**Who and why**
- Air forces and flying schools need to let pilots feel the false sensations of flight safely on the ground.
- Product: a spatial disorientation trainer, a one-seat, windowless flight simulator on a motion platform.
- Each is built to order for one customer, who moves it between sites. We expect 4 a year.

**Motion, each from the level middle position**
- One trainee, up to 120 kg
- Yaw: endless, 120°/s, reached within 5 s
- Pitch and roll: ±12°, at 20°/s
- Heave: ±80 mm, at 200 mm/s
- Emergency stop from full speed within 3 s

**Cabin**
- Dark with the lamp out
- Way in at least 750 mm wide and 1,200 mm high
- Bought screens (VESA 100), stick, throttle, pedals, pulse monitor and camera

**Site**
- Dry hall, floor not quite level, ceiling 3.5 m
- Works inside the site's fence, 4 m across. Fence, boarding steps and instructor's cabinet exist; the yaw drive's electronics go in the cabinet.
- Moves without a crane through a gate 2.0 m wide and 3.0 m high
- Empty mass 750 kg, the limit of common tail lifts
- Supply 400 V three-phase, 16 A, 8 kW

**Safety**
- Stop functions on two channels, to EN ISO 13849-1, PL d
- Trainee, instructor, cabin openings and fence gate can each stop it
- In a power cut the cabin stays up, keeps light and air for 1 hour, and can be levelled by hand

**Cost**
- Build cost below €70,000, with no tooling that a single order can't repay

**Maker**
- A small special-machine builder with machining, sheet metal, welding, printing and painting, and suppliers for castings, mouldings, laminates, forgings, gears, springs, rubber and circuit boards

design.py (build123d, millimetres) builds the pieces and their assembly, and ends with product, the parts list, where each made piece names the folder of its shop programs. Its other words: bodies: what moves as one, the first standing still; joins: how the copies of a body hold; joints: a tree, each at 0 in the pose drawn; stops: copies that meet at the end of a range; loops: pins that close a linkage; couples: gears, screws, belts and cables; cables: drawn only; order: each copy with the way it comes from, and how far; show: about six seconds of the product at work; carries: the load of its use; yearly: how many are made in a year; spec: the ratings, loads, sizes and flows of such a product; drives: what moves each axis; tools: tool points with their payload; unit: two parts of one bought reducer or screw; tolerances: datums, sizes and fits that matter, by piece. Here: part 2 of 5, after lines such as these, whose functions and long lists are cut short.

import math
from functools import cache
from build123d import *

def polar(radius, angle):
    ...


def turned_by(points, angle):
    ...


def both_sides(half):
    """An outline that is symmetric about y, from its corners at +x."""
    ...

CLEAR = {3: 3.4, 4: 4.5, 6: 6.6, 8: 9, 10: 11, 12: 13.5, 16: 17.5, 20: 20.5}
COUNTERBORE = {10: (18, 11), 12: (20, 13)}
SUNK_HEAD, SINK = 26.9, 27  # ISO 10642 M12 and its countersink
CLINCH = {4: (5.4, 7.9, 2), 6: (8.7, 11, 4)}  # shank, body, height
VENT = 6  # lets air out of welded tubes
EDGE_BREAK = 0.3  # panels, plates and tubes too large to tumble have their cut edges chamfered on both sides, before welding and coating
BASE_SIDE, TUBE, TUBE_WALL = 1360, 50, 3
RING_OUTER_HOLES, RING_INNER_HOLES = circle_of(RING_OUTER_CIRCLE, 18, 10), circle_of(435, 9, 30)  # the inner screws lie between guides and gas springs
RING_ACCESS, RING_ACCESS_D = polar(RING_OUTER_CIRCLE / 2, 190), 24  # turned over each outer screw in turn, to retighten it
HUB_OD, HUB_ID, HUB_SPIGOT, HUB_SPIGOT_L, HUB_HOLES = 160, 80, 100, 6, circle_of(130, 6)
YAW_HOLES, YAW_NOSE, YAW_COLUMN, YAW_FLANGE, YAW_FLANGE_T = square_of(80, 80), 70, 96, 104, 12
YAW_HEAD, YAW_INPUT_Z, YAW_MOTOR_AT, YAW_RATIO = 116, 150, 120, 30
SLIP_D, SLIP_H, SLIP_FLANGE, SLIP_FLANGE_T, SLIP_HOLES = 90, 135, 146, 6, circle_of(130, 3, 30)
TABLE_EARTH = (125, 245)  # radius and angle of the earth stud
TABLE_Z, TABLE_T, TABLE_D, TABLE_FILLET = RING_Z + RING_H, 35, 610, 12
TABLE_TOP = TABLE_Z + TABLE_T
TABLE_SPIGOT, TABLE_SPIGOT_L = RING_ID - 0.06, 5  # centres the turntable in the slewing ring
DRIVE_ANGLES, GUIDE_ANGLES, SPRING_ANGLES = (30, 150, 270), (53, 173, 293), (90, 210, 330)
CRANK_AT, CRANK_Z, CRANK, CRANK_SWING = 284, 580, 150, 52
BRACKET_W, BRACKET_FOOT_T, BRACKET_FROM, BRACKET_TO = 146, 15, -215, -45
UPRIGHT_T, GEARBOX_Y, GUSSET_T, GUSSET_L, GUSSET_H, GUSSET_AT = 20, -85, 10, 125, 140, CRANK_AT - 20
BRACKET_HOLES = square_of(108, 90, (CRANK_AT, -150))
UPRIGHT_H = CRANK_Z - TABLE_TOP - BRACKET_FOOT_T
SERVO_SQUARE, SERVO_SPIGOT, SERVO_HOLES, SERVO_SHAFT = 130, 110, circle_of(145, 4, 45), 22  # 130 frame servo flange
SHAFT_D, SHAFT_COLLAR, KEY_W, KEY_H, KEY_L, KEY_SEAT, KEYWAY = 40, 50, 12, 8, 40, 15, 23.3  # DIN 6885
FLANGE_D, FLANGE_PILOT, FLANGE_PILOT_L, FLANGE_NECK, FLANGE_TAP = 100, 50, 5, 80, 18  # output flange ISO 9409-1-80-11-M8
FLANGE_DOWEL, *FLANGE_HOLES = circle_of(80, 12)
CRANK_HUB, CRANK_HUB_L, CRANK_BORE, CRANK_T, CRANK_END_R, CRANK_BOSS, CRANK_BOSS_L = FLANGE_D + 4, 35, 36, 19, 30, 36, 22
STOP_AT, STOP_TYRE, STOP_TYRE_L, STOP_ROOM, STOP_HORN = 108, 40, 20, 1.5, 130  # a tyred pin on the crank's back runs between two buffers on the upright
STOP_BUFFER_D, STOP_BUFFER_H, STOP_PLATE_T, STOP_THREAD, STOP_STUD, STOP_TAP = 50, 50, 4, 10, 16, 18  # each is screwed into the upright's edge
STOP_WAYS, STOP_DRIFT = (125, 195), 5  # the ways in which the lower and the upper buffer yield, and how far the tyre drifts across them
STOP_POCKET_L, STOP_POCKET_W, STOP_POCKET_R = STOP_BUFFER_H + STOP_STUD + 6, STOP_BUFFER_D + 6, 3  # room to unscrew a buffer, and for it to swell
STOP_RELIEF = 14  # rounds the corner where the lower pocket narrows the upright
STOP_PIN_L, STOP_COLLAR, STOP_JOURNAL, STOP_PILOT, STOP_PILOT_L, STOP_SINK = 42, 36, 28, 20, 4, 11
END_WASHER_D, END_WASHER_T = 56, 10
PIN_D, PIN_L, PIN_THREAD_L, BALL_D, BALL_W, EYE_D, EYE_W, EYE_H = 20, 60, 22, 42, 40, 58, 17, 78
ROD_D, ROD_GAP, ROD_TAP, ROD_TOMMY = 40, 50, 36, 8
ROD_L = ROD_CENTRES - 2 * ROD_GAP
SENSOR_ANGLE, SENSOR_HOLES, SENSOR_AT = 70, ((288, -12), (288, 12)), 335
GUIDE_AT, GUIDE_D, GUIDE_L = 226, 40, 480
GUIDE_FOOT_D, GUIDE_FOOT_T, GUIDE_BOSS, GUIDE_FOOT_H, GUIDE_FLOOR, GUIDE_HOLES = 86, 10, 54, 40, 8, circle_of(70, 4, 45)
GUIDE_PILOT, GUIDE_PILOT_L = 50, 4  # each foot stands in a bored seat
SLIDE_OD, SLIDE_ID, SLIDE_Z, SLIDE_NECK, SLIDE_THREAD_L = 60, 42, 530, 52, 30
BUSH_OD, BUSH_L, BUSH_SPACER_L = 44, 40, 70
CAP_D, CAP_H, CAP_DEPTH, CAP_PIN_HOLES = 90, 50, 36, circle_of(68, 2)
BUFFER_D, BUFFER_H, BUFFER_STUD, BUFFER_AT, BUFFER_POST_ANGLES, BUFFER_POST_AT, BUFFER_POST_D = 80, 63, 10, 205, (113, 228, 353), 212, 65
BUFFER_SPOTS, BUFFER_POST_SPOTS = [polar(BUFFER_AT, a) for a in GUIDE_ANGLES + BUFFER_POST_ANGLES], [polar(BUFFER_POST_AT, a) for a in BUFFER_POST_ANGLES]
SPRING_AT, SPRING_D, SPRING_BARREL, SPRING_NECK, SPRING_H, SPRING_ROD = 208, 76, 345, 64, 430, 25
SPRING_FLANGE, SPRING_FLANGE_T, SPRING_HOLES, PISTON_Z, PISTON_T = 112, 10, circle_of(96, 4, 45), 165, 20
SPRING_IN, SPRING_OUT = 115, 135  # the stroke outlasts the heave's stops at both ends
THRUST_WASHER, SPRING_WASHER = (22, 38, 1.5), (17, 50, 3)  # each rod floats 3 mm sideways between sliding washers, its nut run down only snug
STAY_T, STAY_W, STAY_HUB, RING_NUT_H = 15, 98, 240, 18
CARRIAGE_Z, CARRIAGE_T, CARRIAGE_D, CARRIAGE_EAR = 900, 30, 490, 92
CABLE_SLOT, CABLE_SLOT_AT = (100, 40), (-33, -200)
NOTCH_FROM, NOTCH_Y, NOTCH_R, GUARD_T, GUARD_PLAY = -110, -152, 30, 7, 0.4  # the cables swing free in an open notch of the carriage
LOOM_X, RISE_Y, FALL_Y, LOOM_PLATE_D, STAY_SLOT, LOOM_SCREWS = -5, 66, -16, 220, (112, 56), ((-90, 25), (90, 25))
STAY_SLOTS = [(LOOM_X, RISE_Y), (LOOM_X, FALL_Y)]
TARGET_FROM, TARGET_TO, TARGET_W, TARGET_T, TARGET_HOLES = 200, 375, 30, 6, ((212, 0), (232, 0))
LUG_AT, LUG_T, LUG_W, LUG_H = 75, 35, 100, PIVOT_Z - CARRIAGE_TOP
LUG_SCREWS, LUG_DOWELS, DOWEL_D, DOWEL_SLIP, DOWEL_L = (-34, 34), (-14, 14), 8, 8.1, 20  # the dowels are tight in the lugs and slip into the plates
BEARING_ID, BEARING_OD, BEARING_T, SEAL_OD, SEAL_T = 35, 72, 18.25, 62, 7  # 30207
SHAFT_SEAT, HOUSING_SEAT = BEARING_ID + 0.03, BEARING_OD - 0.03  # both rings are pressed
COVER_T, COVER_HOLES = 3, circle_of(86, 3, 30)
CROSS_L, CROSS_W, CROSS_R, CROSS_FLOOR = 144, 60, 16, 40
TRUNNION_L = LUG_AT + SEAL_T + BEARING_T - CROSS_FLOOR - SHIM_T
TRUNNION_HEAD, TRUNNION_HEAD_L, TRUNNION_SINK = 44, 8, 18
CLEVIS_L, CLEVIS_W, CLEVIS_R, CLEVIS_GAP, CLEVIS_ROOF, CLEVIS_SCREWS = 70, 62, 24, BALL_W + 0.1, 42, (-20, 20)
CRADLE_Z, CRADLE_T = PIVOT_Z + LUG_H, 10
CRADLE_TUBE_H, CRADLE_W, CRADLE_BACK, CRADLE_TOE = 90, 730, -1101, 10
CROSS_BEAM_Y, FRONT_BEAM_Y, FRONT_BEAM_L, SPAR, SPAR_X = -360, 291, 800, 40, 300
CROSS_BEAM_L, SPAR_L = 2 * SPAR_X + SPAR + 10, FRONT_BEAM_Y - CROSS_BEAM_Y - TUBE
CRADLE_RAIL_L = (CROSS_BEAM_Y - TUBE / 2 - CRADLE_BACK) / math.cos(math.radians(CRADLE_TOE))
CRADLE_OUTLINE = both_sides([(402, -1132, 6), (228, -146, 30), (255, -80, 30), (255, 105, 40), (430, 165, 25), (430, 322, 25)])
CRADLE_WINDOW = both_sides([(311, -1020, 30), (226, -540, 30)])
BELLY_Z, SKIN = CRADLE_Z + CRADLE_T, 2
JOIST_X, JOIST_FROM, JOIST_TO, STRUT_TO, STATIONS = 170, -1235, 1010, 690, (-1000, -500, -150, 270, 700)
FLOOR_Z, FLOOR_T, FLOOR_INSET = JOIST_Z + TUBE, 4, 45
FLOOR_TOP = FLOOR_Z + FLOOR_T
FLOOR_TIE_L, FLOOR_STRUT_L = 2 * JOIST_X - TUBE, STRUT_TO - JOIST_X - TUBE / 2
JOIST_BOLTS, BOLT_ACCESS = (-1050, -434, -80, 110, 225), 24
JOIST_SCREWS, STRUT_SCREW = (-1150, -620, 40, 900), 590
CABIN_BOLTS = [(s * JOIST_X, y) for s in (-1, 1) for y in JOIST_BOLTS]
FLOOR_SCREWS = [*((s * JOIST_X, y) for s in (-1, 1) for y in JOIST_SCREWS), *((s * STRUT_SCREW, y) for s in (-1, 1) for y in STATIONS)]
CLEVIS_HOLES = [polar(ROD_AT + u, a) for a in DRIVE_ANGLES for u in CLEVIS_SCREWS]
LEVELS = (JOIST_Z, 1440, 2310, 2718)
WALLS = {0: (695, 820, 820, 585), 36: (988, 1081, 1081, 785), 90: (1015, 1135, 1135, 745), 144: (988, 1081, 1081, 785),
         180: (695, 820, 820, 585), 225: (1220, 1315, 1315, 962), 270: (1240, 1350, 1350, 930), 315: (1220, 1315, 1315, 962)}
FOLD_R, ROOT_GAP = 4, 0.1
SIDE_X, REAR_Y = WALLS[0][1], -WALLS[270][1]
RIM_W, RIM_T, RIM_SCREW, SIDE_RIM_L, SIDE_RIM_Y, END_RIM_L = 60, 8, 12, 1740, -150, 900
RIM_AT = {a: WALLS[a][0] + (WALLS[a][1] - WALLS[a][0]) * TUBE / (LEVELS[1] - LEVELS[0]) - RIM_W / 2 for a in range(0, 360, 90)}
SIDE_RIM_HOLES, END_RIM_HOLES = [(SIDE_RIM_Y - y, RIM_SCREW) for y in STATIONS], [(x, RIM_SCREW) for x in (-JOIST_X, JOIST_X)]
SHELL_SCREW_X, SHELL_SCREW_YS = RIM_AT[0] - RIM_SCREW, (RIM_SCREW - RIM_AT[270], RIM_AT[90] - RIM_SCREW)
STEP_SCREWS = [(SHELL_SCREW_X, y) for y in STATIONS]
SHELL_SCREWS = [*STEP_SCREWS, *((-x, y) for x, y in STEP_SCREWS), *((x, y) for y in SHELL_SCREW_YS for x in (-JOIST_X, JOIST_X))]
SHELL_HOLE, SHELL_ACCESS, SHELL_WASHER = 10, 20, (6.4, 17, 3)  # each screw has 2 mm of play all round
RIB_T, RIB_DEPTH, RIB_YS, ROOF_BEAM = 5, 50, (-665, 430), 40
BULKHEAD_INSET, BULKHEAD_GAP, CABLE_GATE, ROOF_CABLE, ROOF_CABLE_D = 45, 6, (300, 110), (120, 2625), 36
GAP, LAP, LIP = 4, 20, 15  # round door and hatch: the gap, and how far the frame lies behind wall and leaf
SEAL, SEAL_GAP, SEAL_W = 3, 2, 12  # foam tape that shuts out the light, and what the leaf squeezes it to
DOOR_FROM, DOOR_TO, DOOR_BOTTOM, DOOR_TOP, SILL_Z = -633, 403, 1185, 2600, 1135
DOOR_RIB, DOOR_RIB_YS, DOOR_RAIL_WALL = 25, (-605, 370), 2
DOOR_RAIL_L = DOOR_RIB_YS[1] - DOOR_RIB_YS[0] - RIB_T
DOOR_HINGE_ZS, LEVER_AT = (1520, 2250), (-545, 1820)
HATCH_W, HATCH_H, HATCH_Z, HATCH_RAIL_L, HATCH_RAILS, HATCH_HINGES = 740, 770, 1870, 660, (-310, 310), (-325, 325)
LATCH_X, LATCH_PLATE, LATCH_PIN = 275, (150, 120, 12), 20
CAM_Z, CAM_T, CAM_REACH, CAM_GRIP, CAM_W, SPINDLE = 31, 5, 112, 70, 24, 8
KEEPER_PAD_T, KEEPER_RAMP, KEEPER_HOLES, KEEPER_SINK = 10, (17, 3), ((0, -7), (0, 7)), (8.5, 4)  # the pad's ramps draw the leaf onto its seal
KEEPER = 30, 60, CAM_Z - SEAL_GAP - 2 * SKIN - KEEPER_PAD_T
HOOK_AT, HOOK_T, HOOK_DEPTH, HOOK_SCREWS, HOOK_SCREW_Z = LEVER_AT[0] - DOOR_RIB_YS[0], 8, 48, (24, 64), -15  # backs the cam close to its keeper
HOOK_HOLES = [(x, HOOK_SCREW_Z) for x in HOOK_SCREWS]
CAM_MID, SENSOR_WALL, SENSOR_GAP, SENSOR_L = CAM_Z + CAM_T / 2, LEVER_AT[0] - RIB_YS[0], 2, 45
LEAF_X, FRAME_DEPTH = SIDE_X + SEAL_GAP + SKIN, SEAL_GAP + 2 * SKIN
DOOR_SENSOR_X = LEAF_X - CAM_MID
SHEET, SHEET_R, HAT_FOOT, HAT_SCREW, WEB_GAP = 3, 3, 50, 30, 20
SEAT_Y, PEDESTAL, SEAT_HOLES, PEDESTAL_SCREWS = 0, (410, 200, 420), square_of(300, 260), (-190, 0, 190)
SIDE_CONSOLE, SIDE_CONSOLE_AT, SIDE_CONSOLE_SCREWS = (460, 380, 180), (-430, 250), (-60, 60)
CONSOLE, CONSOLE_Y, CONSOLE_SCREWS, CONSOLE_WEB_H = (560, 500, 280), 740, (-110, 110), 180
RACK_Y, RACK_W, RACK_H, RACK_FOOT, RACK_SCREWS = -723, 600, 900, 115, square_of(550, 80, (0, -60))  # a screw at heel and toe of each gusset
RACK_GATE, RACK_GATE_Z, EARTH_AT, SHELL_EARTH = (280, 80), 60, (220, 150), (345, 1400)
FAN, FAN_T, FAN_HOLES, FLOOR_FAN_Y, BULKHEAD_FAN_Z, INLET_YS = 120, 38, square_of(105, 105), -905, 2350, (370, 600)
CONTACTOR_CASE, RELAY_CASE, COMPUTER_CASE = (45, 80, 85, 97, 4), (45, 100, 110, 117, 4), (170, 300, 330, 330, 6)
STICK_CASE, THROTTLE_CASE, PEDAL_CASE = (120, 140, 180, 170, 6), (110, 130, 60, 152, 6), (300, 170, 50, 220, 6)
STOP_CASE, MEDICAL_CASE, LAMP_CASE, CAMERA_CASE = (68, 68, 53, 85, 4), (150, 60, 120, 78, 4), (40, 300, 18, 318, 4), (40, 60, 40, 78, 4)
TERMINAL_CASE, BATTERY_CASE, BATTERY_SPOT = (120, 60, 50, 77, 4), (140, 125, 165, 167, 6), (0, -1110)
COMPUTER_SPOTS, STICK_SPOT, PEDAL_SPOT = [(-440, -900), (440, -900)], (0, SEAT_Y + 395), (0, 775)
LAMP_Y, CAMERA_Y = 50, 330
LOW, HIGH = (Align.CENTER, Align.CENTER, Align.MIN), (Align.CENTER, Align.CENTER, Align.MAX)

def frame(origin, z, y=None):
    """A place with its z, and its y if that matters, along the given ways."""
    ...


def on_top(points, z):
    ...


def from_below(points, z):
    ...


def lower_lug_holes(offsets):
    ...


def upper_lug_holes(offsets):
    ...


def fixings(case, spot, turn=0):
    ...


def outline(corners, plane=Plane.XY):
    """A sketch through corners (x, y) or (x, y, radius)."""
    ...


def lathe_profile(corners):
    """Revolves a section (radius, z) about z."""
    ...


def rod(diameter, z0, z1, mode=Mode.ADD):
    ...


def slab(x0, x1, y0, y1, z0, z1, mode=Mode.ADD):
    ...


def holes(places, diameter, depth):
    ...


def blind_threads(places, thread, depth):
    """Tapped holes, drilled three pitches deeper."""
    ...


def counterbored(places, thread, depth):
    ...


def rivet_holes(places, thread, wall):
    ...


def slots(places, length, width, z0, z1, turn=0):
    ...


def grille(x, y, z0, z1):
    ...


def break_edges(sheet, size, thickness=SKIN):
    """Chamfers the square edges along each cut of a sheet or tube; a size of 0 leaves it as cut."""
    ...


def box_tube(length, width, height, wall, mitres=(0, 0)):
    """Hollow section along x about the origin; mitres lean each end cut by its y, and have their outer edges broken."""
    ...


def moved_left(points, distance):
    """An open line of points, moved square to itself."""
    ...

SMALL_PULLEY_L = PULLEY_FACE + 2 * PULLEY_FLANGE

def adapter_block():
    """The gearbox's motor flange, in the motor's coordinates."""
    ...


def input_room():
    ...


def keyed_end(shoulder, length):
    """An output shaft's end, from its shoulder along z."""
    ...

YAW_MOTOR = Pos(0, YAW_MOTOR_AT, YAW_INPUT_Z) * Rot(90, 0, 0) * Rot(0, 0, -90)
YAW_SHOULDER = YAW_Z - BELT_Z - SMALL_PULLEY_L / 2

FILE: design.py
def make_yaw_gearbox_housing():
    with BuildPart() as housing:
        with BuildSketch():
            RectangleRounded(YAW_FLANGE, YAW_FLANGE, 6)
        extrude(amount=YAW_FLANGE_T)
        rod(YAW_NOSE, 10 - YAW_SHOULDER, 0)
        rod(YAW_COLUMN, 0, YAW_INPUT_Z)
        with BuildSketch(Plane.XZ):
            with Locations((0, YAW_INPUT_Z)):
                RectangleRounded(YAW_HEAD, YAW_HEAD, 12)
        extrude(amount=YAW_HEAD / 2, both=True)
        with Locations(frame((0, -YAW_HEAD / 2, YAW_INPUT_Z), (0, -1, 0))):  # bearing cover
            Cylinder(40, 5, align=LOW)
        with Locations(YAW_MOTOR):
            add(adapter_block())
            add(input_room(), mode=Mode.SUBTRACT)
        rod(81, YAW_INPUT_Z - 40, YAW_INPUT_Z + 40, Mode.SUBTRACT)
        rod(SHAFT_COLLAR + 0.06, -YAW_SHOULDER, YAW_INPUT_Z, Mode.SUBTRACT)
        holes(on_top(YAW_HOLES, YAW_FLANGE_T), 8, YAW_FLANGE_T)
    return housing.part


def make_yaw_gearbox_output():
    with BuildPart() as output:  # its z points down
        rod(80, -YAW_INPUT_Z - 39.9, -YAW_INPUT_Z + 39.9)  # crown wheel
        rod(SHAFT_COLLAR, -YAW_INPUT_Z, YAW_SHOULDER)
        keyed_end(YAW_SHOULDER, SMALL_PULLEY_L)
    return output.part


# ---- Turntable and crank drives
def around(angles, radius, points=((0, 0),)):
    """Points given about each of several stations, x outward."""
    return [p for a in angles for p in turned_by([(radius + x, y) for x, y in points], a)]


TABLE_TAPS = {12: (around(DRIVE_ANGLES, 0, BRACKET_HOLES), 20), 8: (around(GUIDE_ANGLES, GUIDE_AT, GUIDE_HOLES) + around(SPRING_ANGLES, SPRING_AT, SPRING_HOLES), 18),
              6: (SLIP_HOLES + turned_by(SENSOR_HOLES, SENSOR_ANGLE), 13), 4: ([polar(*TABLE_EARTH)], 12)}


def make_turntable():
    with BuildPart() as table:
        with BuildSketch() as plan:
            with Locations(*[Rot(0, 0, a) * Pos(CRANK_AT - BRACKET_W / 4, (BRACKET_FROM + BRACKET_TO) / 2) for a in DRIVE_ANGLES]):
                RectangleRounded(1.5 * BRACKET_W, BRACKET_TO - BRACKET_FROM, 10)
            Circle(TABLE_D / 2)
            corners = [v for v in plan.vertices() if abs(Vector(v).length - TABLE_D / 2) < 0.01 and abs(v.Y) > 0.01]
            fillet(corners, TABLE_FILLET)
        extrude(amount=TABLE_T)
        rod(TABLE_SPIGOT, -TABLE_SPIGOT_L, 0)
        chamfer(table.edges().group_by(Axis.Z)[0], 1)
        rod(HUB_SPIGOT, -TABLE_SPIGOT_L, TABLE_T, Mode.SUBTRACT)
        holes(on_top(around(GUIDE_ANGLES, GUIDE_AT), TABLE_T), GUIDE_PILOT, GUIDE_PILOT_L + 1)
        holes(on_top([RING_ACCESS], TABLE_T), RING_ACCESS_D, TABLE_T)
        counterbored(on_top(RING_INNER_HOLES, TABLE_T), 12, TABLE_T)
        counterbored(on_top(HUB_HOLES, TABLE_T), 10, TABLE_T + TABLE_SPIGOT_L)
        for thread, (points, depth) in TABLE_TAPS.items():
            blind_threads(on_top(points, TABLE_T), thread, depth)
    return table.part


@cache
def make_bracket_foot():
    with BuildPart() as foot:
        with BuildSketch():
            with Locations((CRANK_AT, (BRACKET_FROM + BRACKET_TO) / 2)):
                RectangleRounded(BRACKET_W, BRACKET_TO - BRACKET_FROM, 10)
        extrude(amount=BRACKET_FOOT_T)
        holes(on_top(BRACKET_HOLES, BRACKET_FOOT_T), CLEAR[12], BRACKET_FOOT_T)
    return foot.part


STOP_POCKETS = [Pos(*polar(STOP_AT, swing)) * Rot(0, 0, turn) * Pos(STOP_TYRE / 2 + STOP_BUFFER_H, STOP_DRIFT) for swing, turn in zip((CRANK_SWING, -CRANK_SWING), STOP_WAYS)]
STOP_SEATS = [p * frame((0, 0, UPRIGHT_T / 2), (-1, 0, 0)) for p in STOP_POCKETS]


def upright_outline():
    """Its y points down. The tyre's arc ends in a pocket for each buffer; a horn backs the upper one."""
    half, side = BRACKET_W / 2, STOP_POCKET_W / 2
    pocket = outline([(0, -side, STOP_POCKET_R), (0, side + STOP_RELIEF, STOP_RELIEF), (-STOP_POCKET_L, side, STOP_POCKET_R), (-STOP_POCKET_L, -side)])
    with BuildSketch() as sketch:
        add(outline([(half, UPRIGHT_H), (-half, UPRIGHT_H), (-half, -half, 20), (-45, -half, 8), (-35, -STOP_HORN, 15), (20, -STOP_HORN), (half, -half)]))
        with BuildLine(mode=Mode.PRIVATE) as path:
            CenterArc((0, 0), STOP_AT, -CRANK_SWING, 2 * CRANK_SWING)
        SlotArc(path.edges()[0], STOP_TYRE + 2 * STOP_ROOM, mode=Mode.SUBTRACT)
        with Locations(*STOP_POCKETS):
            add(pocket, mode=Mode.SUBTRACT)
        fillet(sketch.vertices().group_by(Axis.X)[-1].sort_by(Axis.Y)[-2], STOP_POCKET_R)
    return sketch.sketch


@cache
def make_bracket_upright():
    with BuildPart() as upright:
        extrude(upright_outline(), UPRIGHT_T)
        break_edges(upright, EDGE_BREAK, UPRIGHT_T)
        rod(SERVO_SPIGOT, 0, UPRIGHT_T, Mode.SUBTRACT)
        counterbored(on_top(SERVO_HOLES, UPRIGHT_T), 10, UPRIGHT_T)
        blind_threads(STOP_SEATS, STOP_THREAD, STOP_TAP)
    return upright.part


@cache
def make_bracket_gusset():
    with BuildPart() as gusset:
        extrude(outline([(10, 0), (GUSSET_L, 0), (GUSSET_L, 12), (12, GUSSET_H), (0, GUSSET_H), (0, 10)]), GUSSET_T)
    return gusset.part


@cache
def make_crank():
    lean = math.degrees(math.acos((CRANK_HUB / 2 - CRANK_END_R) / CRANK))
    (x0, y0), (x1, y1) = polar(CRANK_HUB / 2, lean), polar(CRANK_END_R, lean)
    with BuildPart() as crank:
        with BuildSketch():
            with BuildLine():
                ThreePointArc((x0, y0), (-CRANK_HUB / 2, 0), (x0, -y0))
                Line((x0, -y0), (CRANK + x1, -y1))
                ThreePointArc((CRANK + x1, -y1), (CRANK + CRANK_END_R, 0), (CRANK + x1, y1))
                Line((CRANK + x1, y1), (x0, y0))
            make_face()
        extrude(amount=CRANK_T)
        rod(FLANGE_PILOT - 0.02, -FLANGE_PILOT_L, 0)
        chamfer(crank.edges().group_by(Axis.Z)[0], 0.5)
        rod(FLANGE_D, CRANK_T, CRANK_HUB_L)
        with Locations((CRANK, 0, 0)):
            Cylinder(CRANK_BOSS / 2, CRANK_BOSS_L, align=LOW)
        rod(CRANK_BORE, -FLANGE_PILOT_L, CRANK_HUB_L, Mode.SUBTRACT)
        holes([Pos(CRANK, 0, CRANK_BOSS_L)], PIN_D, CRANK_BOSS_L)
        chamfer([e for e in crank.edges().filter_by(GeomType.CIRCLE) if round(2 * e.radius) == PIN_D], 0.5)
        holes(on_top(FLANGE_HOLES, CRANK_HUB_L), CLEAR[8], CRANK_HUB_L)
        holes(on_top([FLANGE_DOWEL], CRANK_HUB_L), DOWEL_SLIP, CRANK_HUB_L)
        holes(from_below([(STOP_AT, 0)], 0), STOP_PILOT, STOP_PILOT_L + 0.5)
        holes(from_below([(STOP_AT, 0)], 0), 12, CRANK_T)
    return crank.part


@cache
def make_crank_stop_pin():
    pilot, journal, bore = STOP_PILOT / 2 - 0.02, STOP_JOURNAL / 2 - 0.02, CLEAR[12] / 2
    shoulder = STOP_PIN_L - STOP_TYRE_L
    with BuildPart() as pin:
        lathe_profile([(bore, -STOP_PILOT_L), (pilot - 0.5, -STOP_PILOT_L), (pilot, 0.5 - STOP_PILOT_L), (pilot, 0), (STOP_COLLAR / 2, 0), (STOP_COLLAR / 2, shoulder),
                       (journal, shoulder), (journal, STOP_PIN_L - 0.5), (journal - 0.5, STOP_PIN_L), (bore, STOP_PIN_L)])
        holes([Pos(0, 0, STOP_PIN_L)], COUNTERBORE[12][0], STOP_SINK)
    return pin.part


@cache
def make_crank_buffer_stud():
    with BuildPart() as stud:
        rod(STOP_BUFFER_D - 0.6, 0, STOP_PLATE_T)
        rod(STOP_THREAD, -STOP_STUD, 0)
    return stud.part


@cache
def make_crank_buffer():
    with BuildPart() as buffer:
        rod(STOP_BUFFER_D, STOP_PLATE_T, STOP_BUFFER_H)
        fillet(buffer.edges().group_by(Axis.Z)[-1], 3)
    return buffer.part


@cache
def make_end_washer():
    bore = CLEAR[12] / 2
    with BuildPart() as washer:
        lathe_profile([(bore, 0), (END_WASHER_D / 2, 0), (END_WASHER_D / 2, END_WASHER_T - 1), (END_WASHER_D / 2 - 1, END_WASHER_T), (SINK / 2, END_WASHER_T),
                       (bore, END_WASHER_T - SINK / 2 + bore)])
    return washer.part


@cache
def make_rod_end_body():
    with BuildPart() as body:
        Cylinder(EYE_D / 2, EYE_W, rotation=(90, 0, 0))
        chamfer(body.edges().filter_by(GeomType.CIRCLE), 2)
        rod(20, -EYE_H, -EYE_D / 2 + 4)
        Sphere(BALL_D / 2 + 0.03, mode=Mode.SUBTRACT)
    return body.part


@cache
def make_rod_end_ball():
    with BuildPart() as ball:
        Sphere(BALL_D / 2)
        Box(BALL_D, BALL_W - 4, BALL_D, mode=Mode.INTERSECT)
        Cylinder(13, BALL_W, rotation=(90, 0, 0))  # necks for a wide angle
        Cylinder(PIN_D / 2, BALL_W, rotation=(90, 0, 0), mode=Mode.SUBTRACT)
    return ball.part


@cache
def make_push_rod():
    with BuildPart() as bar:
        rod(ROD_D, 0, ROD_L)
        chamfer(bar.edges().filter_by(GeomType.CIRCLE), 2)
        blind_threads([Pos(0, 0, ROD_L), Rot(180, 0, 0)], 20, ROD_TAP)
        holes([frame((0, ROD_D / 2, ROD_L / 2), (0, 1, 0))], ROD_TOMMY, ROD_D)  # for a tommy bar
    return bar.part


def make_height_sensor():
    with BuildPart() as sensor:
        slab(272, 312, -20, 20, 0, 6)
        slab(SENSOR_AT - 25, SENSOR_AT + 25, -14, 14, -45, 10)
        holes(on_top(SENSOR_HOLES, 6), CLEAR[6], 6)
        holes([Pos(SENSOR_AT, 0, 10)], 16, 1)
    return sensor.part


# ---- Guides, gas springs and carriage
@cache
def make_guide_foot():
    bore, seat, pilot, low = CLEAR[12] / 2, GUIDE_D / 2 + 0.01, GUIDE_PILOT / 2 - 0.01, -GUIDE_PILOT_L
    with BuildPart() as foot:
        lathe_profile([(SINK / 2, low), (pilot - 0.5, low), (pilot, low + 0.5), (pilot, 0), (GUIDE_FOOT_D / 2, 0), (GUIDE_FOOT_D / 2, GUIDE_FOOT_T),
                       (GUIDE_BOSS / 2, GUIDE_FOOT_T), (GUIDE_BOSS / 2, GUIDE_FOOT_H - 1), (GUIDE_BOSS / 2 - 1, GUIDE_FOOT_H),
                       (seat + 1, GUIDE_FOOT_H), (seat, GUIDE_FOOT_H - 1), (seat, GUIDE_FLOOR), (bore, GUIDE_FLOOR), (bore, low + SINK / 2 - bore)])
        holes(on_top(GUIDE_HOLES, GUIDE_FOOT_T), CLEAR[8], GUIDE_FOOT_T)
    return foot.part


GUIDE_TAP = 24


@cache
def make_guide_shaft():
    with BuildPart() as shaft:
        rod(GUIDE_D, 0, GUIDE_L)
        chamfer(shaft.edges().filter_by(GeomType.CIRCLE), 2)
        blind_threads([Rot(180, 0, 0)], 12, GUIDE_TAP)
    return shaft.part


SLIDE_SHOULDER, SLIDE_SEAT, SLIDE_PITCH, SLIDE_RELIEF = CARRIAGE_Z - SLIDE_Z, 2 * BUSH_L + BUSH_SPACER_L, 1.5, 4
SLIDE_L = SLIDE_SHOULDER + CARRIAGE_T + SLIDE_THREAD_L
SLIDE_PILOT = 54


@cache
def make_guide_tube():
    pilot, top = SLIDE_PILOT / 2 - 0.02, SLIDE_SHOULDER + CARRIAGE_T - 6
    with BuildPart() as tube:
        lathe_profile([(BUSH_OD / 2 + 1, 0), (SLIDE_OD / 2, 0), (SLIDE_OD / 2, SLIDE_SHOULDER), (pilot, SLIDE_SHOULDER), (pilot, top - 1), (SLIDE_NECK / 2, top),
                       (SLIDE_NECK / 2, SLIDE_L - 1.5),
                       (SLIDE_NECK / 2 - 1.5, SLIDE_L), (SLIDE_ID / 2, SLIDE_L), (SLIDE_ID / 2, SLIDE_SEAT), (BUSH_OD / 2, SLIDE_SEAT), (BUSH_OD / 2, 1)])
    return tube.part


@cache
def make_bush_spacer():
    with BuildPart() as spacer:
        rod(BUSH_OD - 0.2, 0, BUSH_SPACER_L)
        rod(GUIDE_D + 1, 0, BUSH_SPACER_L, Mode.SUBTRACT)
    return spacer.part


CAP_VENT = (-22, 0)


@cache
def make_guide_cap():
    relief = SLIDE_NECK / 2 + 0.5
    with BuildPart() as cap:
        lathe_profile([(SLIDE_NECK / 2, 0), (CAP_D / 2, 0), (CAP_D / 2, CAP_H - 3), (CAP_D / 2 - 3, CAP_H), (0, CAP_H), (0, CAP_DEPTH),
                       (relief, CAP_DEPTH), (relief, CAP_DEPTH - SLIDE_RELIEF), (SLIDE_NECK / 2, CAP_DEPTH - SLIDE_RELIEF)])
        holes(on_top([CAP_VENT], CAP_H), 3, CAP_H - CAP_DEPTH)  # lets the tube breathe
        holes(on_top(CAP_PIN_HOLES, CAP_H), 6, 8)  # for a pin spanner
    return cap.part


BUFFER_POST_TAP = 18


@cache
def make_buffer_post():
    with BuildPart() as post:
        rod(BUFFER_POST_D, 0, CAP_H)
        chamfer(post.edges().filter_by(GeomType.CIRCLE), 1)
        blind_threads([Rot(180, 0, 0)], 10, BUFFER_POST_TAP)
    return post.part


@cache
def make_buffer_stud():
    with BuildPart() as stud:
        rod(BUFFER_D - 0.6, 0, 3)
        rod(12, -BUFFER_STUD, 0)
    return stud.part


@cache
def make_buffer_rubber():
    with BuildPart() as rubber:
        rod(BUFFER_D, 3, BUFFER_H)
        fillet(rubber.edges().group_by(Axis.Z)[-1], 12)
    return rubber.part


@cache
def make_gas_spring_barrel():
    with BuildPart() as barrel:
        rod(SPRING_FLANGE, 0, SPRING_FLANGE_T)
        rod(SPRING_D, 0, SPRING_BARREL)
        rod(SPRING_NECK, SPRING_BARREL, SPRING_H)
        chamfer(barrel.edges().group_by(Axis.Z)[-1], 2)
        rod(60, PISTON_Z - SPRING_IN, PISTON_Z + PISTON_T + SPRING_OUT, Mode.SUBTRACT)
        holes([frame((SPRING_D / 2, 0, 30), (1, 0, 0))], 10, 8)  # valve, to vent and fill it in place
        rod(SPRING_ROD + 0.06, PISTON_Z, SPRING_H, Mode.SUBTRACT)
        holes(on_top(SPRING_HOLES, SPRING_FLANGE_T), CLEAR[8], SPRING_FLANGE_T)
    return barrel.part


FLOAT_T = THRUST_WASHER[2] + SPRING_WASHER[2]
SPRING_TOP, SPRING_STUD = CARRIAGE_Z - TABLE_TOP - FLOAT_T, 60


@cache
def make_gas_spring_rod():
    with BuildPart() as piston:
        rod(59.9, PISTON_Z, PISTON_Z + PISTON_T)
        rod(SPRING_ROD, PISTON_Z, SPRING_TOP)
        rod(16, SPRING_TOP, SPRING_TOP + SPRING_STUD)
    return piston.part


@cache
def make_ring_nut():
    with BuildPart() as nut:
        rod(84, 0, RING_NUT_H)
        chamfer(nut.edges().group_by(Axis.Z)[-1], 2)
        rod(SPRING_NECK, 0, RING_NUT_H, Mode.SUBTRACT)
        with PolarLocations(42, 4):
            Box(7, 8, RING_NUT_H, align=LOW, mode=Mode.SUBTRACT)
    return nut.part


def make_spring_stay(edge_break=EDGE_BREAK):
    with BuildPart() as stay:
        with BuildSketch():
            Circle(STAY_HUB / 2)
            with PolarLocations(SPRING_AT / 2, 3, SPRING_ANGLES[0]):
                SlotCenterToCenter(SPRING_AT, STAY_W)
            with PolarLocations(SPRING_AT + STAY_W / 2, 3, SPRING_ANGLES[0]):  # open forks: a vented spring comes out sideways
                SlotCenterToCenter(STAY_W, SPRING_NECK + 1.5, mode=Mode.SUBTRACT)
        extrude(amount=STAY_T)
        slots(STAY_SLOTS, *STAY_SLOT, 0, STAY_T)
        break_edges(stay, edge_break, STAY_T)
        holes(on_top(LOOM_SCREWS, STAY_T), 6, STAY_T)
    return stay.part


def make_loom_plate():
    with BuildPart() as plate:  # the cables rise through one grip, and their loop hangs from the other
        rod(LOOM_PLATE_D, 0, FLOOR_T)
        slots(STAY_SLOTS, *CABLE_SLOT, 0, FLOOR_T)
        holes(on_top(LOOM_SCREWS, FLOOR_T), CLEAR[6], FLOOR_T)
    return plate.part


TARGET_TAP = 16
EAR_X, EAR_Y = polar(GUIDE_AT, GUIDE_ANGLES[2])
NOTCH_TO = EAR_X - CARRIAGE_EAR / 2  # the notch runs out along the rear guide's ear


def notch_corners(inset, play=0):
    left, right, radius = NOTCH_FROM + inset + play, NOTCH_TO - inset - play, NOTCH_R - inset
    return [(left, EAR_Y), (left, NOTCH_Y - inset, radius), (right, NOTCH_Y - inset, radius), (right, EAR_Y)]


def make_carriage(edge_break=EDGE_BREAK):
    with BuildPart() as carriage:
        with BuildSketch() as plan:
            Circle(CARRIAGE_D / 2)
            add(outline([(NOTCH_FROM, -CARRIAGE_D), (EAR_X, -CARRIAGE_D), (EAR_X, EAR_Y), *notch_corners(0)[:0:-1]]), mode=Mode.SUBTRACT)
            with Locations(*around(GUIDE_ANGLES, GUIDE_AT)):
                Circle(CARRIAGE_EAR / 2)
            fillet(plan.vertices().sort_by_distance((NOTCH_FROM, -CARRIAGE_D / 2, 0))[0], 5)
            fillet([v for v in plan.vertices() if abs(Vector(v).length - CARRIAGE_D / 2) < 0.01 and abs(v.Y) > 0.01 and (v.X > 0 or v.Y > NOTCH_Y)], TABLE_FILLET)
        extrude(amount=CARRIAGE_T)
        break_edges(carriage, edge_break, CARRIAGE_T)
        holes(on_top(around(GUIDE_ANGLES, GUIDE_AT), CARRIAGE_T), SLIDE_PILOT, CARRIAGE_T)
        holes(on_top(around(SPRING_ANGLES, SPRING_AT), CARRIAGE_T), THRUST_WASHER[0], CARRIAGE_T)
        holes(on_top(lower_lug_holes(LUG_SCREWS), CARRIAGE_T), CLEAR[12], CARRIAGE_T)
        holes(on_top(lower_lug_holes(LUG_DOWELS), CARRIAGE_T), DOWEL_SLIP, DOWEL_DEPTH)
        holes(on_top(BUFFER_POST_SPOTS, CARRIAGE_T), CLEAR[10], CARRIAGE_T)
        blind_threads(on_top(turned_by(TARGET_HOLES, SENSOR_ANGLE), CARRIAGE_T), 6, TARGET_TAP)
    return carriage.part


def make_cable_guard():
    with BuildPart() as guard:  # lines the notch, its edges rounded
        extrude(outline(notch_corners(0, GUARD_PLAY)[::-1] + notch_corners(GUARD_T, GUARD_PLAY)), CARRIAGE_T, dir=(0, 0, 1))
        inside = lambda p: NOTCH_FROM + 1 < p.X < NOTCH_TO - 1 and EAR_Y + 1 < p.Y < NOTCH_Y - 1
        level = [e for face in guard.faces().filter_by(Axis.Z) for e in face.edges()]
        fillet([e for e in level if inside(e @ 0) and inside(e @ 1) or inside(e @ 0.5) and e.geom_type == GeomType.LINE], GUARD_T - 1)
    return guard.part


def make_height_target():
    with BuildPart() as target:
        with BuildSketch():
            with Locations(((TARGET_FROM + TARGET_TO) / 2, 0)):
                RectangleRounded(TARGET_TO - TARGET_FROM, TARGET_W, 5)
        extrude(amount=TARGET_T)
        holes(on_top(TARGET_HOLES, TARGET_T), CLEAR[6], TARGET_T)
    return target.part


# ---- Universal joint
LUG_TAP, COVER_TAP, DOWEL_DEPTH, CROSS_TAP = 23, 16, 12, 23


@cache
def make_pivot_lug():
    half = LUG_W / 2
    under = lambda offsets: [frame((x, -LUG_H, LUG_T / 2), (0, -1, 0)) for x in offsets]
    with BuildPart() as lug:
        with BuildSketch():
            Circle(half)
            Rectangle(LUG_W, LUG_H, align=(Align.CENTER, Align.MAX))
        extrude(amount=LUG_T)
        rod(SEAL_OD, 0, LUG_T, Mode.SUBTRACT)
        rod(HOUSING_SEAT, SEAL_T, LUG_T, Mode.SUBTRACT)
        chamfer([e for e in lug.edges().group_by(Axis.Z)[-1].filter_by(GeomType.CIRCLE) if e.radius < half - 1], 1)
        blind_threads(on_top(COVER_HOLES, LUG_T), 6, COVER_TAP)
        blind_threads(under(LUG_SCREWS), 12, LUG_TAP)
        holes(under(LUG_DOWELS), DOWEL_D, DOWEL_DEPTH)
    return lug.part


@cache
def make_bearing_cover():
    with BuildPart() as cover:
        rod(LUG_W, 0, COVER_T)
        holes(on_top(COVER_HOLES, COVER_T), CLEAR[6], COVER_T)
    return cover.part


def make_cross():
    end, half = CROSS_L / 2, CROSS_W / 2
    arm = [(end, -half, 3), (end, half, 3), (half, half, CROSS_R)]
    ways = [(*polar(1, a), 0) for a in range(0, 360, 90)]
    with BuildPart() as cross:
        extrude(outline([c for a in range(0, 360, 90) for c in turned_by(arm, a)]), half, both=True)
        holes([frame(Vector(w) * end, w) for w in ways], BEARING_ID, end - CROSS_FLOOR)
        blind_threads([frame(Vector(w) * CROSS_FLOOR, w) for w in ways], 12, CROSS_TAP)
    return cross.part


TRUNNION_SHANK = BEARING_ID - 0.04


@cache
def make_trunnion():
    top, seat, shank, bore = TRUNNION_L + TRUNNION_HEAD_L, TRUNNION_L - BEARING_T, TRUNNION_SHANK / 2, CLEAR[12] / 2
    with BuildPart() as trunnion:
        lathe_profile([(bore, 0), (shank - 1, 0), (shank, 1), (shank, seat), (SHAFT_SEAT / 2, seat + 1), (SHAFT_SEAT / 2, TRUNNION_L), (TRUNNION_HEAD / 2, TRUNNION_L),
                       (TRUNNION_HEAD / 2, top), (bore, top)])
        holes([Pos(0, 0, top)], COUNTERBORE[12][0], TRUNNION_SINK)
    return trunnion.part


@cache
def make_bearing_outer_ring():
    with BuildPart() as ring:
        lathe_profile([(29, 0), (BEARING_OD / 2, 0, 1.5), (BEARING_OD / 2, 15), (32.7, 15)])
    return ring.part


@cache
def make_bearing_inner_ring():
    with BuildPart() as ring:  # with its rollers
        lathe_profile([(BEARING_ID / 2, 1.25), (23, 1.25), (29.71, 3), (32.42, 14), (27, 15), (27, BEARING_T), (BEARING_ID / 2, BEARING_T, 1.5)])
    return ring.part


CLEVIS_OUTLINE = both_sides([(CLEVIS_R, -CLEVIS_R, CLEVIS_R - 1), (CLEVIS_R, 10, 20), (CLEVIS_L / 2, CLEVIS_ROOF, 20), (CLEVIS_L / 2, LUG_H)])


@cache
def make_clevis():
    with BuildPart() as clevis:
        extrude(outline(CLEVIS_OUTLINE, Plane.XZ), CLEVIS_W / 2, both=True)
        slab(-CLEVIS_L, CLEVIS_L, -CLEVIS_GAP / 2, CLEVIS_GAP / 2, -CLEVIS_L, CLEVIS_ROOF, Mode.SUBTRACT)
        holes([frame((0, CLEVIS_W / 2, 0), (0, 1, 0))], PIN_D, CLEVIS_W)
        blind_threads(on_top([(x, 0) for x in CLEVIS_SCREWS], LUG_H), 12, LUG_TAP)
    return clevis.part


# ---- Cradle and floor pan
CRADLE_MITRE = 45 + CRADLE_TOE / 2


def make_cradle_plate(edge_break=EDGE_BREAK):
    with BuildPart() as plate:
        extrude(outline(CRADLE_OUTLINE), CRADLE_T)
        extrude(outline(CRADLE_WINDOW), CRADLE_T, mode=Mode.SUBTRACT)
        break_edges(plate, edge_break, CRADLE_T)
        holes(on_top(upper_lug_holes(LUG_SCREWS) + CLEVIS_HOLES, CRADLE_T), CLEAR[12], CRADLE_T)
        holes(on_top(upper_lug_holes(LUG_DOWELS), CRADLE_T), DOWEL_SLIP, CRADLE_T)
        holes(on_top(CABIN_BOLTS, CRADLE_T), 10, CRADLE_T)
        holes(on_top(BUFFER_SPOTS, CRADLE_T), 12, CRADLE_T)
        slots([CABLE_SLOT_AT], *CABLE_SLOT, 0, CRADLE_T)
    return plate.part


def make_cradle_beam():
    with BuildPart() as beam:
        box_tube(CRADLE_W, TUBE, CRADLE_TUBE_H, TUBE_WALL, (CRADLE_MITRE, -CRADLE_MITRE))
    return beam.part


@cache
def make_cradle_rail():
    with BuildPart() as rail:
        box_tube(CRADLE_RAIL_L, TUBE, CRADLE_TUBE_H, TUBE_WALL, (CRADLE_MITRE, CRADLE_TOE))
    return rail.part


def make_cradle_cross_beam():
    with BuildPart() as beam:
        box_tube(CROSS_BEAM_L, TUBE, CRADLE_TUBE_H, TUBE_WALL)
        break_edges(beam, EDGE_BREAK, TUBE_WALL)
    return beam.part


def make_cradle_front_beam():
    with BuildPart() as beam:
        box_tube(FRONT_BEAM_L, TUBE, TUBE, TUBE_WALL)
        break_edges(beam, EDGE_BREAK, TUBE_WALL)
    return beam.part


@cache
def make_cradle_spar():
    with BuildPart() as spar:
        box_tube(SPAR_L, SPAR, SPAR, TUBE_WALL)
        holes(from_below([(0, 0)], -SPAR / 2), VENT, TUBE_WALL)
    return spar.part


def wall_span(facing, level, inset=0):
    """From where to where a wall runs along itself at one of the levels."""
    ways = list(WALLS)
    ends = []
    for step in (-1, 1):
        other = ways[(ways.index(facing) + step) % len(ways)]
        c, s = polar(1, other - facing)
        ends.append((WALLS[other][level] - inset - (WALLS[facing][level] - inset) * c) / s)
    return ends


def plan_corners(level, inset):
    return [turned_by([(WALLS[a][level] - inset, wall_span(a, level, inset)[1])], a)[0] for a in WALLS]


def make_belly(edge_break=EDGE_BREAK):
    with BuildPart() as belly:
        extrude(outline(plan_corners(0, 0.5)), SKIN)
        holes(on_top(CABIN_BOLTS, SKIN), CLEAR[10], SKIN)
        holes(on_top(SHELL_SCREWS, SKIN), SHELL_ACCESS, SKIN)
        holes(on_top(upper_lug_holes(LUG_SCREWS) + CLEVIS_HOLES, SKIN), BOLT_ACCESS, SKIN)
        slots([CABLE_SLOT_AT], *CABLE_SLOT, 0, SKIN)
        grille(0, FLOOR_FAN_Y, 0, SKIN)
        grille(0, INLET_YS[0], 0, SKIN)  # set off from the floor's grille, so that no light comes in
        break_edges(belly, edge_break)
    return belly.part

JOIST_L, JOIST_MID, FLOOR_STRUT_MID = JOIST_TO - JOIST_FROM, (JOIST_TO + JOIST_FROM) / 2, STRUT_TO - FLOOR_STRUT_L / 2
JOIST_HOLES = [[(y - JOIST_MID, 0) for y in places] for places in (JOIST_BOLTS, JOIST_SCREWS, SHELL_SCREW_YS)]
FLOOR_STRUT_HOLES = [[(x - FLOOR_STRUT_MID, 0)] for x in (STRUT_SCREW, SHELL_SCREW_X)]


def floor_tube(length, floor_screws, shell_screws):
    box_tube(length, TUBE, TUBE, TUBE_WALL)
    rivet_holes(on_top(floor_screws, TUBE / 2), 6, TUBE_WALL)
    holes(on_top(shell_screws, TUBE / 2), SHELL_HOLE, TUBE_WALL)
    holes(from_below(shell_screws, -TUBE / 2), SHELL_ACCESS, TUBE_WALL)


@cache
def make_floor_joist():
    bolts, *screws = JOIST_HOLES
    with BuildPart() as joist:
        floor_tube(JOIST_L, *screws)
        holes(on_top(bolts, TUBE / 2), CLEAR[10], TUBE)
        holes(on_top(bolts, TUBE / 2), BOLT_ACCESS, TUBE_WALL)
    return joist.part


@cache
def make_floor_strut():
    with BuildPart() as strut:
        floor_tube(FLOOR_STRUT_L, *FLOOR_STRUT_HOLES)
    return strut.part


@cache
def make_floor_tie():
    with BuildPart() as tie:
        box_tube(FLOOR_TIE_L, TUBE, TUBE, TUBE_WALL)
        holes([Pos(0, 0, TUBE / 2)], VENT, TUBE_WALL)
    return tie.part


def hat_holes(size, screws):
    return [(s * (size[0] / 2 + HAT_SCREW), y) for s in (-1, 1) for y in screws]


def shifted(points, by):
    return [(x + by[0], y + by[1]) for x, y in points]


PEDESTAL_FIXINGS = shifted(hat_holes(PEDESTAL, PEDESTAL_SCREWS), (0, SEAT_Y))
CONSOLE_FIXINGS = shifted(hat_holes(CONSOLE, CONSOLE_SCREWS), (0, CONSOLE_Y)) + shifted(turned_by(hat_holes(SIDE_CONSOLE, SIDE_CONSOLE_SCREWS), 90), SIDE_CONSOLE_AT)
RACK_FIXINGS = shifted(RACK_SCREWS, (0, RACK_Y))
CASE_FIXINGS = [*fixings(STICK_CASE, STICK_SPOT), *fixings(PEDAL_CASE, PEDAL_SPOT), *(p for s in COMPUTER_SPOTS for p in fixings(COMPUTER_CASE, s)),
                *fixings(BATTERY_CASE, BATTERY_SPOT, 90)]
FLOOR_NUTS, FLOOR_TAPS = PEDESTAL_FIXINGS + CONSOLE_FIXINGS + RACK_FIXINGS + CASE_FIXINGS, shifted(FAN_HOLES, (0, FLOOR_FAN_Y))


def make_floor():
    with BuildPart() as floor:
        extrude(outline([(*c, 20) for c in plan_corners(0, FLOOR_INSET)]), FLOOR_T)
        holes(on_top(FLOOR_SCREWS, FLOOR_T), CLEAR[6] + 1, FLOOR_T)
        holes(on_top(FLOOR_NUTS, FLOOR_T), CLINCH[6][0], FLOOR_T)
        holes(on_top(FLOOR_TAPS, FLOOR_T), 4, FLOOR_T)
        slots([CABLE_SLOT_AT], *CABLE_SLOT, 0, FLOOR_T)
        grille(0, FLOOR_FAN_Y, 0, FLOOR_T)
        grille(0, INLET_YS[1], 0, FLOOR_T)
    return floor.part


# ---- Shell; a wall's own x points outward and its y along it
def wall_line(facing, z0=LEVELS[0], z1=LEVELS[-1]):
    """The inner face's section (distance from the axis, height) between two heights."""
    points = list(zip(WALLS[facing], LEVELS))

    def at(z):
        (d0, low), (d1, high) = next(pair for pair in zip(points, points[1:]) if z <= pair[1][1])
        return d0 + (d1 - d0) * (z - low) / (high - low), z

    return [at(z0), *(p for p in points if z0 < p[1] < z1), at(z1)]


def sheet_section(span, thickness, edge_break, plane):
    """A cut across a sheet, with its four corners broken."""
    with BuildSketch(plane) as section:
        with Locations((sum(span) / 2, -thickness / 2)):
            Rectangle(span[1] - span[0], thickness)
        if edge_break:
            chamfer(section.vertices(), edge_break)
    return section.sketch


def folded(line, spans, inside=0, thickness=SKIN, edge_break=0):
    """A sheet along a wall's section, from inside outward; spans give its two edges at each point of the section."""
    points = [Vector(d, 0, z) for d, z in line]
    ways = [(b - a).normalized() for a, b in zip(points, points[1:])]
    angles = [0, *(a.get_angle(b) for a, b in zip(ways, ways[1:])), 0]
    backs = [FOLD_R * math.tan(math.radians(a / 2)) for a in angles]
    edges = []
    for k, span in enumerate(spans):  # a fold is as wide as the narrower of its two ends
        near = [[s + (t - s) * backs[k] / (points[j] - points[k]).length for s, t in zip(span, spans[j])] for j in (k - 1, k + 1) if 0 <= j < len(spans)]
        edges.append((max(n[0] for n in near), min(n[1] for n in near)))
    with BuildPart() as sheet:
        for k, way in enumerate(ways):
            out = Vector(way.Z, 0, -way.X)
            start, end = points[k] + way * backs[k], points[k + 1] - way * backs[k + 1]
            (a0, a1), (b0, b1), across = edges[k], edges[k + 1], Plane(start + out * inside, (0, 1, 0), way)
            with BuildPart():  # a facet is what two strips share, one along each of its edges
                for span, lean, mode in (((a0, 2 * a1 - a0), b0 - a0, Mode.ADD), ((2 * a0 - a1, a1), b1 - a1, Mode.INTERSECT)):
                    along = end - start + Vector(0, lean, 0)
                    extrude(sheet_section(span, thickness, edge_break, across), along.length, dir=along, mode=mode)
            if angles[k + 1] > 1:
                section = sheet_section((b0, b1), thickness, edge_break, Plane(end + out * inside, (0, 1, 0), way))
                revolve(section, Axis(end - out * FOLD_R, (0, -1, 0)), angles[k + 1])
    return sheet.part


@cache
def wall(facing, edge_break):
    spans = [wall_span(facing, level) for level in range(len(LEVELS))]
    return folded(wall_line(facing), [(a + ROOT_GAP, b - ROOT_GAP) for a, b in spans], edge_break=edge_break)


def door_strip(y0, y1, z0, z1, inside=0, thickness=SKIN):
    line = wall_line(0, z0, z1)
    return folded(line, [(y0, y1)] * len(line), inside, thickness)


def make_door_wall(edge_break=EDGE_BREAK):
    with BuildPart() as panel:
        add(wall(0, edge_break))
        add(door_strip(DOOR_FROM - GAP, DOOR_TO + GAP, LEVELS[0] - GAP, DOOR_TOP + GAP, -1, SKIN + 2), mode=Mode.SUBTRACT)
        break_edges(panel, edge_break)
    return panel.part


def make_left_wall(edge_break=EDGE_BREAK):
    with BuildPart() as panel:
        add(wall(180, edge_break))
        break_edges(panel, edge_break)
    return panel.part


def make_front_wall(edge_break=EDGE_BREAK):
    with BuildPart() as panel:
        add(wall(90, edge_break))
        break_edges(panel, edge_break)
    return panel.part


def make_rear_wall(edge_break=EDGE_BREAK):
    with BuildPart() as panel:
        add(wall(270, edge_break))
        with Locations((-REAR_Y, 0, HATCH_Z)):
            Box(4 * SKIN, HATCH_W + 2 * GAP, HATCH_H + 2 * GAP, mode=Mode.SUBTRACT)
        break_edges(panel, edge_break)
    return panel.part


def make_right_front_corner(edge_break=EDGE_BREAK):
    with BuildPart() as panel:
        add(wall(36, edge_break))
        break_edges(panel, edge_break)
    return panel.part


def make_left_front_corner(edge_break=EDGE_BREAK):
    with BuildPart() as panel:
        add(mirror(wall(36, edge_break), Plane.XZ, mode=Mode.PRIVATE))
        break_edges(panel, edge_break)
    return panel.part


def make_right_rear_corner(edge_break=EDGE_BREAK):
    with BuildPart() as panel:
        add(wall(315, edge_break))
        break_edges(panel, edge_break)
    return panel.part


def make_left_rear_corner(edge_break=EDGE_BREAK):
    with BuildPart() as panel:
        add(mirror(wall(315, edge_break), Plane.XZ, mode=Mode.PRIVATE))
        break_edges(panel, edge_break)
    return panel.part


def make_roof(edge_break=EDGE_BREAK):
    with BuildPart() as roof:
        extrude(outline(plan_corners(3, ROOT_GAP)), SKIN)
        break_edges(roof, edge_break)
    return roof.part


def rim_bar(length, screws):
    Box(length, RIM_W, RIM_T, align=LOW)
    holes(on_top(screws, RIM_T), 6, RIM_T)


def make_side_rim():
    with BuildPart() as rim:
        rim_bar(SIDE_RIM_L, SIDE_RIM_HOLES)
    return rim.part


@cache
def make_end_rim():
    with BuildPart() as rim:
        rim_bar(END_RIM_L, END_RIM_HOLES)
    return rim.part


def hoop_line(inset, z0):
    """Half of the cabin's section, so far inside the skin, from a height up to the middle of the roof."""
    (x0, low), *rest = moved_left([*wall_line(0), (0, LEVELS[-1])], inset)
    return [(x0 + (rest[0][0] - x0) * (z0 - low) / (rest[0][1] - low), z0), *rest]


def eased(line, radius):
    return [line[0], *((*p, radius) for p in line[1:-1]), line[-1]]


@cache
def make_rib():
    foot = FLOOR_Z + RIM_T
    with BuildPart() as rib:
        extrude(outline(eased(hoop_line(0, foot), 12) + eased(hoop_line(RIB_DEPTH, foot), 40)[::-1]), RIB_T)
        holes([Pos(DOOR_SENSOR_X, LEVER_AT[1], RIB_T)], 12, RIB_T)
    return rib.part


ROOF_BEAM_L = RIB_YS[1] - RIB_YS[0] - RIB_T
ROOF_BEAM_Y = RIB_YS[1] - ROOF_BEAM_L / 2
ROOF_FIXINGS = fixings(LAMP_CASE, (0, LAMP_Y)) + fixings(CAMERA_CASE, (0, CAMERA_Y))
ROOF_BEAM_HOLES = [(y - ROOF_BEAM_Y, 0) for x, y in ROOF_FIXINGS]


def make_roof_beam():
    with BuildPart() as beam:
        box_tube(ROOF_BEAM_L, ROOF_BEAM, ROOF_BEAM, TUBE_WALL)
        rivet_holes(from_below(ROOF_BEAM_HOLES, -ROOF_BEAM / 2), 4, TUBE_WALL)
    return beam.part


BULKHEAD_FIXINGS = [*shifted(FAN_HOLES, (0, BULKHEAD_FAN_Z)), SHELL_EARTH]


def make_bulkhead():
    foot = FLOOR_TOP + BULKHEAD_GAP
    gate = [(CABLE_GATE[0] / 2, foot + CABLE_GATE[1], 20), (CABLE_GATE[0] / 2, foot)]
    with BuildPart() as bulkhead:
        extrude(outline(both_sides(gate + eased(hoop_line(BULKHEAD_INSET, foot), 40)[:-1])), SKIN)
        holes(on_top(BULKHEAD_FIXINGS, SKIN), CLINCH[4][0], SKIN)
        holes(on_top([ROOF_CABLE], SKIN), ROOF_CABLE_D, SKIN)
        grille(0, BULKHEAD_FAN_Z, 0, SKIN)
    return bulkhead.part


def make_door_frame(edge_break=EDGE_BREAK):
    with BuildPart() as door_frame:
        add(door_strip(DOOR_FROM - GAP - LAP, DOOR_TO + GAP + LAP, SILL_Z, DOOR_TOP + GAP + LAP, -SKIN))
        add(door_strip(DOOR_FROM + LIP, DOOR_TO - LIP, LEVELS[0], DOOR_TOP - LIP, -SKIN - 1, SKIN + 2), mode=Mode.SUBTRACT)
        break_edges(door_frame, edge_break)
    return door_frame.part


def make_threshold(edge_break=EDGE_BREAK):
    with BuildPart() as threshold:
        add(door_strip(DOOR_FROM + LIP + ROOT_GAP, DOOR_TO - LIP - ROOT_GAP, SILL_Z, DOOR_BOTTOM + LIP, -SKIN))
        break_edges(threshold, edge_break)
    return threshold.part


def make_door_step():
    (x0, z0), (x1, z1) = moved_left(wall_line(0), SKIN)[:2]
    inner, outer, notch = RIM_AT[0] - RIM_W / 2, RIM_AT[0] + RIM_W / 2, x0 + (x1 - x0) * (FLOOR_Z - z0) / (z1 - z0)
    with BuildPart() as step:
        slab(inner, outer, SIDE_RIM_Y - SIDE_RIM_L / 2, SIDE_RIM_Y + SIDE_RIM_L / 2, 0, RIM_T)
        slab(notch, outer, DOOR_FROM - GAP - LAP - 1, DOOR_TO + GAP + LAP + 1, 0, RIM_T, Mode.SUBTRACT)  # for door frame and threshold
        holes(on_top(STEP_SCREWS, RIM_T), 6, RIM_T)
    return step.part


def make_sill(edge_break=EDGE_BREAK):
    with BuildPart() as sill:
        add(door_strip(DOOR_FROM, DOOR_TO, SILL_Z + GAP, DOOR_BOTTOM - GAP))
        break_edges(sill, edge_break)
    return sill.part


def latch_holes(place):
    """The barrel's hole, and the one for the pin that keeps it from turning."""
    holes([place], CLEAR[20], SKIN)
    holes([place * Pos(0, LATCH_PIN)], 4.2, SKIN)


LEVER = frame((LEAF_X, *LEVER_AT), (1, 0, 0), (0, 0, 1))


def make_door(edge_break=EDGE_BREAK):
    with BuildPart() as door:
        add(door_strip(DOOR_FROM, DOOR_TO, DOOR_BOTTOM, DOOR_TOP, SEAL_GAP))
        break_edges(door, edge_break)
        latch_holes(LEVER)
    return door.part


def make_door_seal():
    near, far = LIP - SEAL_W - 1, LIP - 1
    with BuildPart() as seal:
        add(door_strip(DOOR_FROM + near, DOOR_TO - near, DOOR_BOTTOM + near, DOOR_TOP - near, 0, SEAL))
        add(door_strip(DOOR_FROM + far, DOOR_TO - far, DOOR_BOTTOM + far, DOOR_TOP - far, -1, SEAL + 2), mode=Mode.SUBTRACT)
    return seal.part


def make_hatch_seal():
    with BuildPart() as seal:
        with BuildSketch():
            Rectangle(HATCH_W - 2 * (LIP - SEAL_W - 1), HATCH_H - 2 * (LIP - SEAL_W - 1))
            Rectangle(HATCH_W - 2 * (LIP - 1), HATCH_H - 2 * (LIP - 1), mode=Mode.SUBTRACT)
        extrude(amount=SEAL)
    return seal.part


DOOR_RIB_LINE = moved_left(wall_line(0, DOOR_BOTTOM + 2 * LIP, DOOR_TOP - 2 * LIP), -SEAL_GAP)


@cache
def make_door_rib():
    with BuildPart() as rib:
        extrude(outline(eased(DOOR_RIB_LINE, 12) + eased(moved_left(DOOR_RIB_LINE, DOOR_RIB), 20)[::-1]), RIB_T)
        holes(on_top([(LEAF_X + HOOK_SCREW_Z, LEVER_AT[1] + y) for y in HOOK_SCREWS], RIB_T), CLEAR[6], RIB_T)
    return rib.part


@cache
def make_door_rail():
    with BuildPart() as rail:
        box_tube(DOOR_RAIL_L, DOOR_RIB, DOOR_RIB, DOOR_RAIL_WALL)
        holes([frame((0, DOOR_RIB / 2, 0), (0, 1, 0))], VENT / 2, DOOR_RAIL_WALL)
    return rail.part


def make_hatch(edge_break=EDGE_BREAK):
    with BuildPart() as hatch:
        with BuildSketch():
            RectangleRounded(HATCH_W, HATCH_H, 3)
        extrude(amount=SKIN)
        break_edges(hatch, edge_break)
        latch_holes(Pos(LATCH_X, 0, SKIN) * Rot(0, 0, 180))
    return hatch.part


def make_hatch_frame(edge_break=EDGE_BREAK):
    with BuildPart() as hatch_frame:
        with BuildSketch():
            RectangleRounded(HATCH_W + 2 * (GAP + LAP), HATCH_H + 2 * (GAP + LAP), 10)
            RectangleRounded(HATCH_W - 2 * LIP, HATCH_H - 2 * LIP, 10, mode=Mode.SUBTRACT)
        extrude(amount=SKIN)
        break_edges(hatch_frame, edge_break)
    return hatch_frame.part


@cache
def make_hatch_rail():
    with BuildPart() as rail:
        box_tube(HATCH_RAIL_L, DOOR_RIB, DOOR_RIB, DOOR_RAIL_WALL)
    return rail.part


@cache
def make_hatch_stile():
    """Its y points out of the hatch, from the skin's outer face."""
    half = HATCH_RAILS[1] + DOOR_RIB / 2
    with BuildPart() as stile:
        slab(-half, half, -SKIN - DOOR_RIB, -SKIN, 0, RIB_T)
        holes(on_top(HOOK_HOLES, RIB_T), CLEAR[6], RIB_T)
    return stile.part


@cache
def make_cam_hook():
    """The cam swings in over its finger; its screws set the play."""
    finger, root, tip, back = -CAM_Z - CAM_T - 0.2, CAM_W / 2 + 2, -CAM_W / 2 - 8, HOOK_SCREWS[1] + 10
    with BuildPart() as hook:
        extrude(outline([(tip, -HOOK_DEPTH, 4), (back, -HOOK_DEPTH, 12), (back, -2 * SKIN, 4), (root, -2 * SKIN, 4), (root, finger, 2), (tip + 10, finger),
                         (tip, finger - 3)]), HOOK_T)
        holes(on_top(HOOK_HOLES, HOOK_T), 6, HOOK_T)
    return hook.part


def make_sensor_bracket():
    with BuildPart() as bracket:
        extrude(outline(both_sides([(20, -HOOK_DEPTH, 8), (20, -FRAME_DEPTH)])), RIB_T)
        holes([Pos(0, -CAM_MID, RIB_T)], 12, RIB_T)
    return bracket.part


@cache
def make_keeper():
    with BuildPart() as keeper:
        Box(*KEEPER, align=LOW)
        holes(on_top(KEEPER_HOLES, KEEPER[2]), 4, KEEPER[2])
    return keeper.part


@cache
def make_keeper_pad():
    (wide, long, _), (ramp, rise) = KEEPER, KEEPER_RAMP
    with BuildPart() as pad:
        extrude(outline(both_sides([(long / 2, 0), (long / 2, KEEPER_PAD_T - rise), (long / 2 - ramp, KEEPER_PAD_T)]), Plane.YZ), wide / 2, both=True)
        holes(on_top(KEEPER_HOLES, KEEPER_PAD_T), CLEAR[4], KEEPER_PAD_T)
        holes(on_top(KEEPER_HOLES, KEEPER_PAD_T), *KEEPER_SINK)
    return pad.part
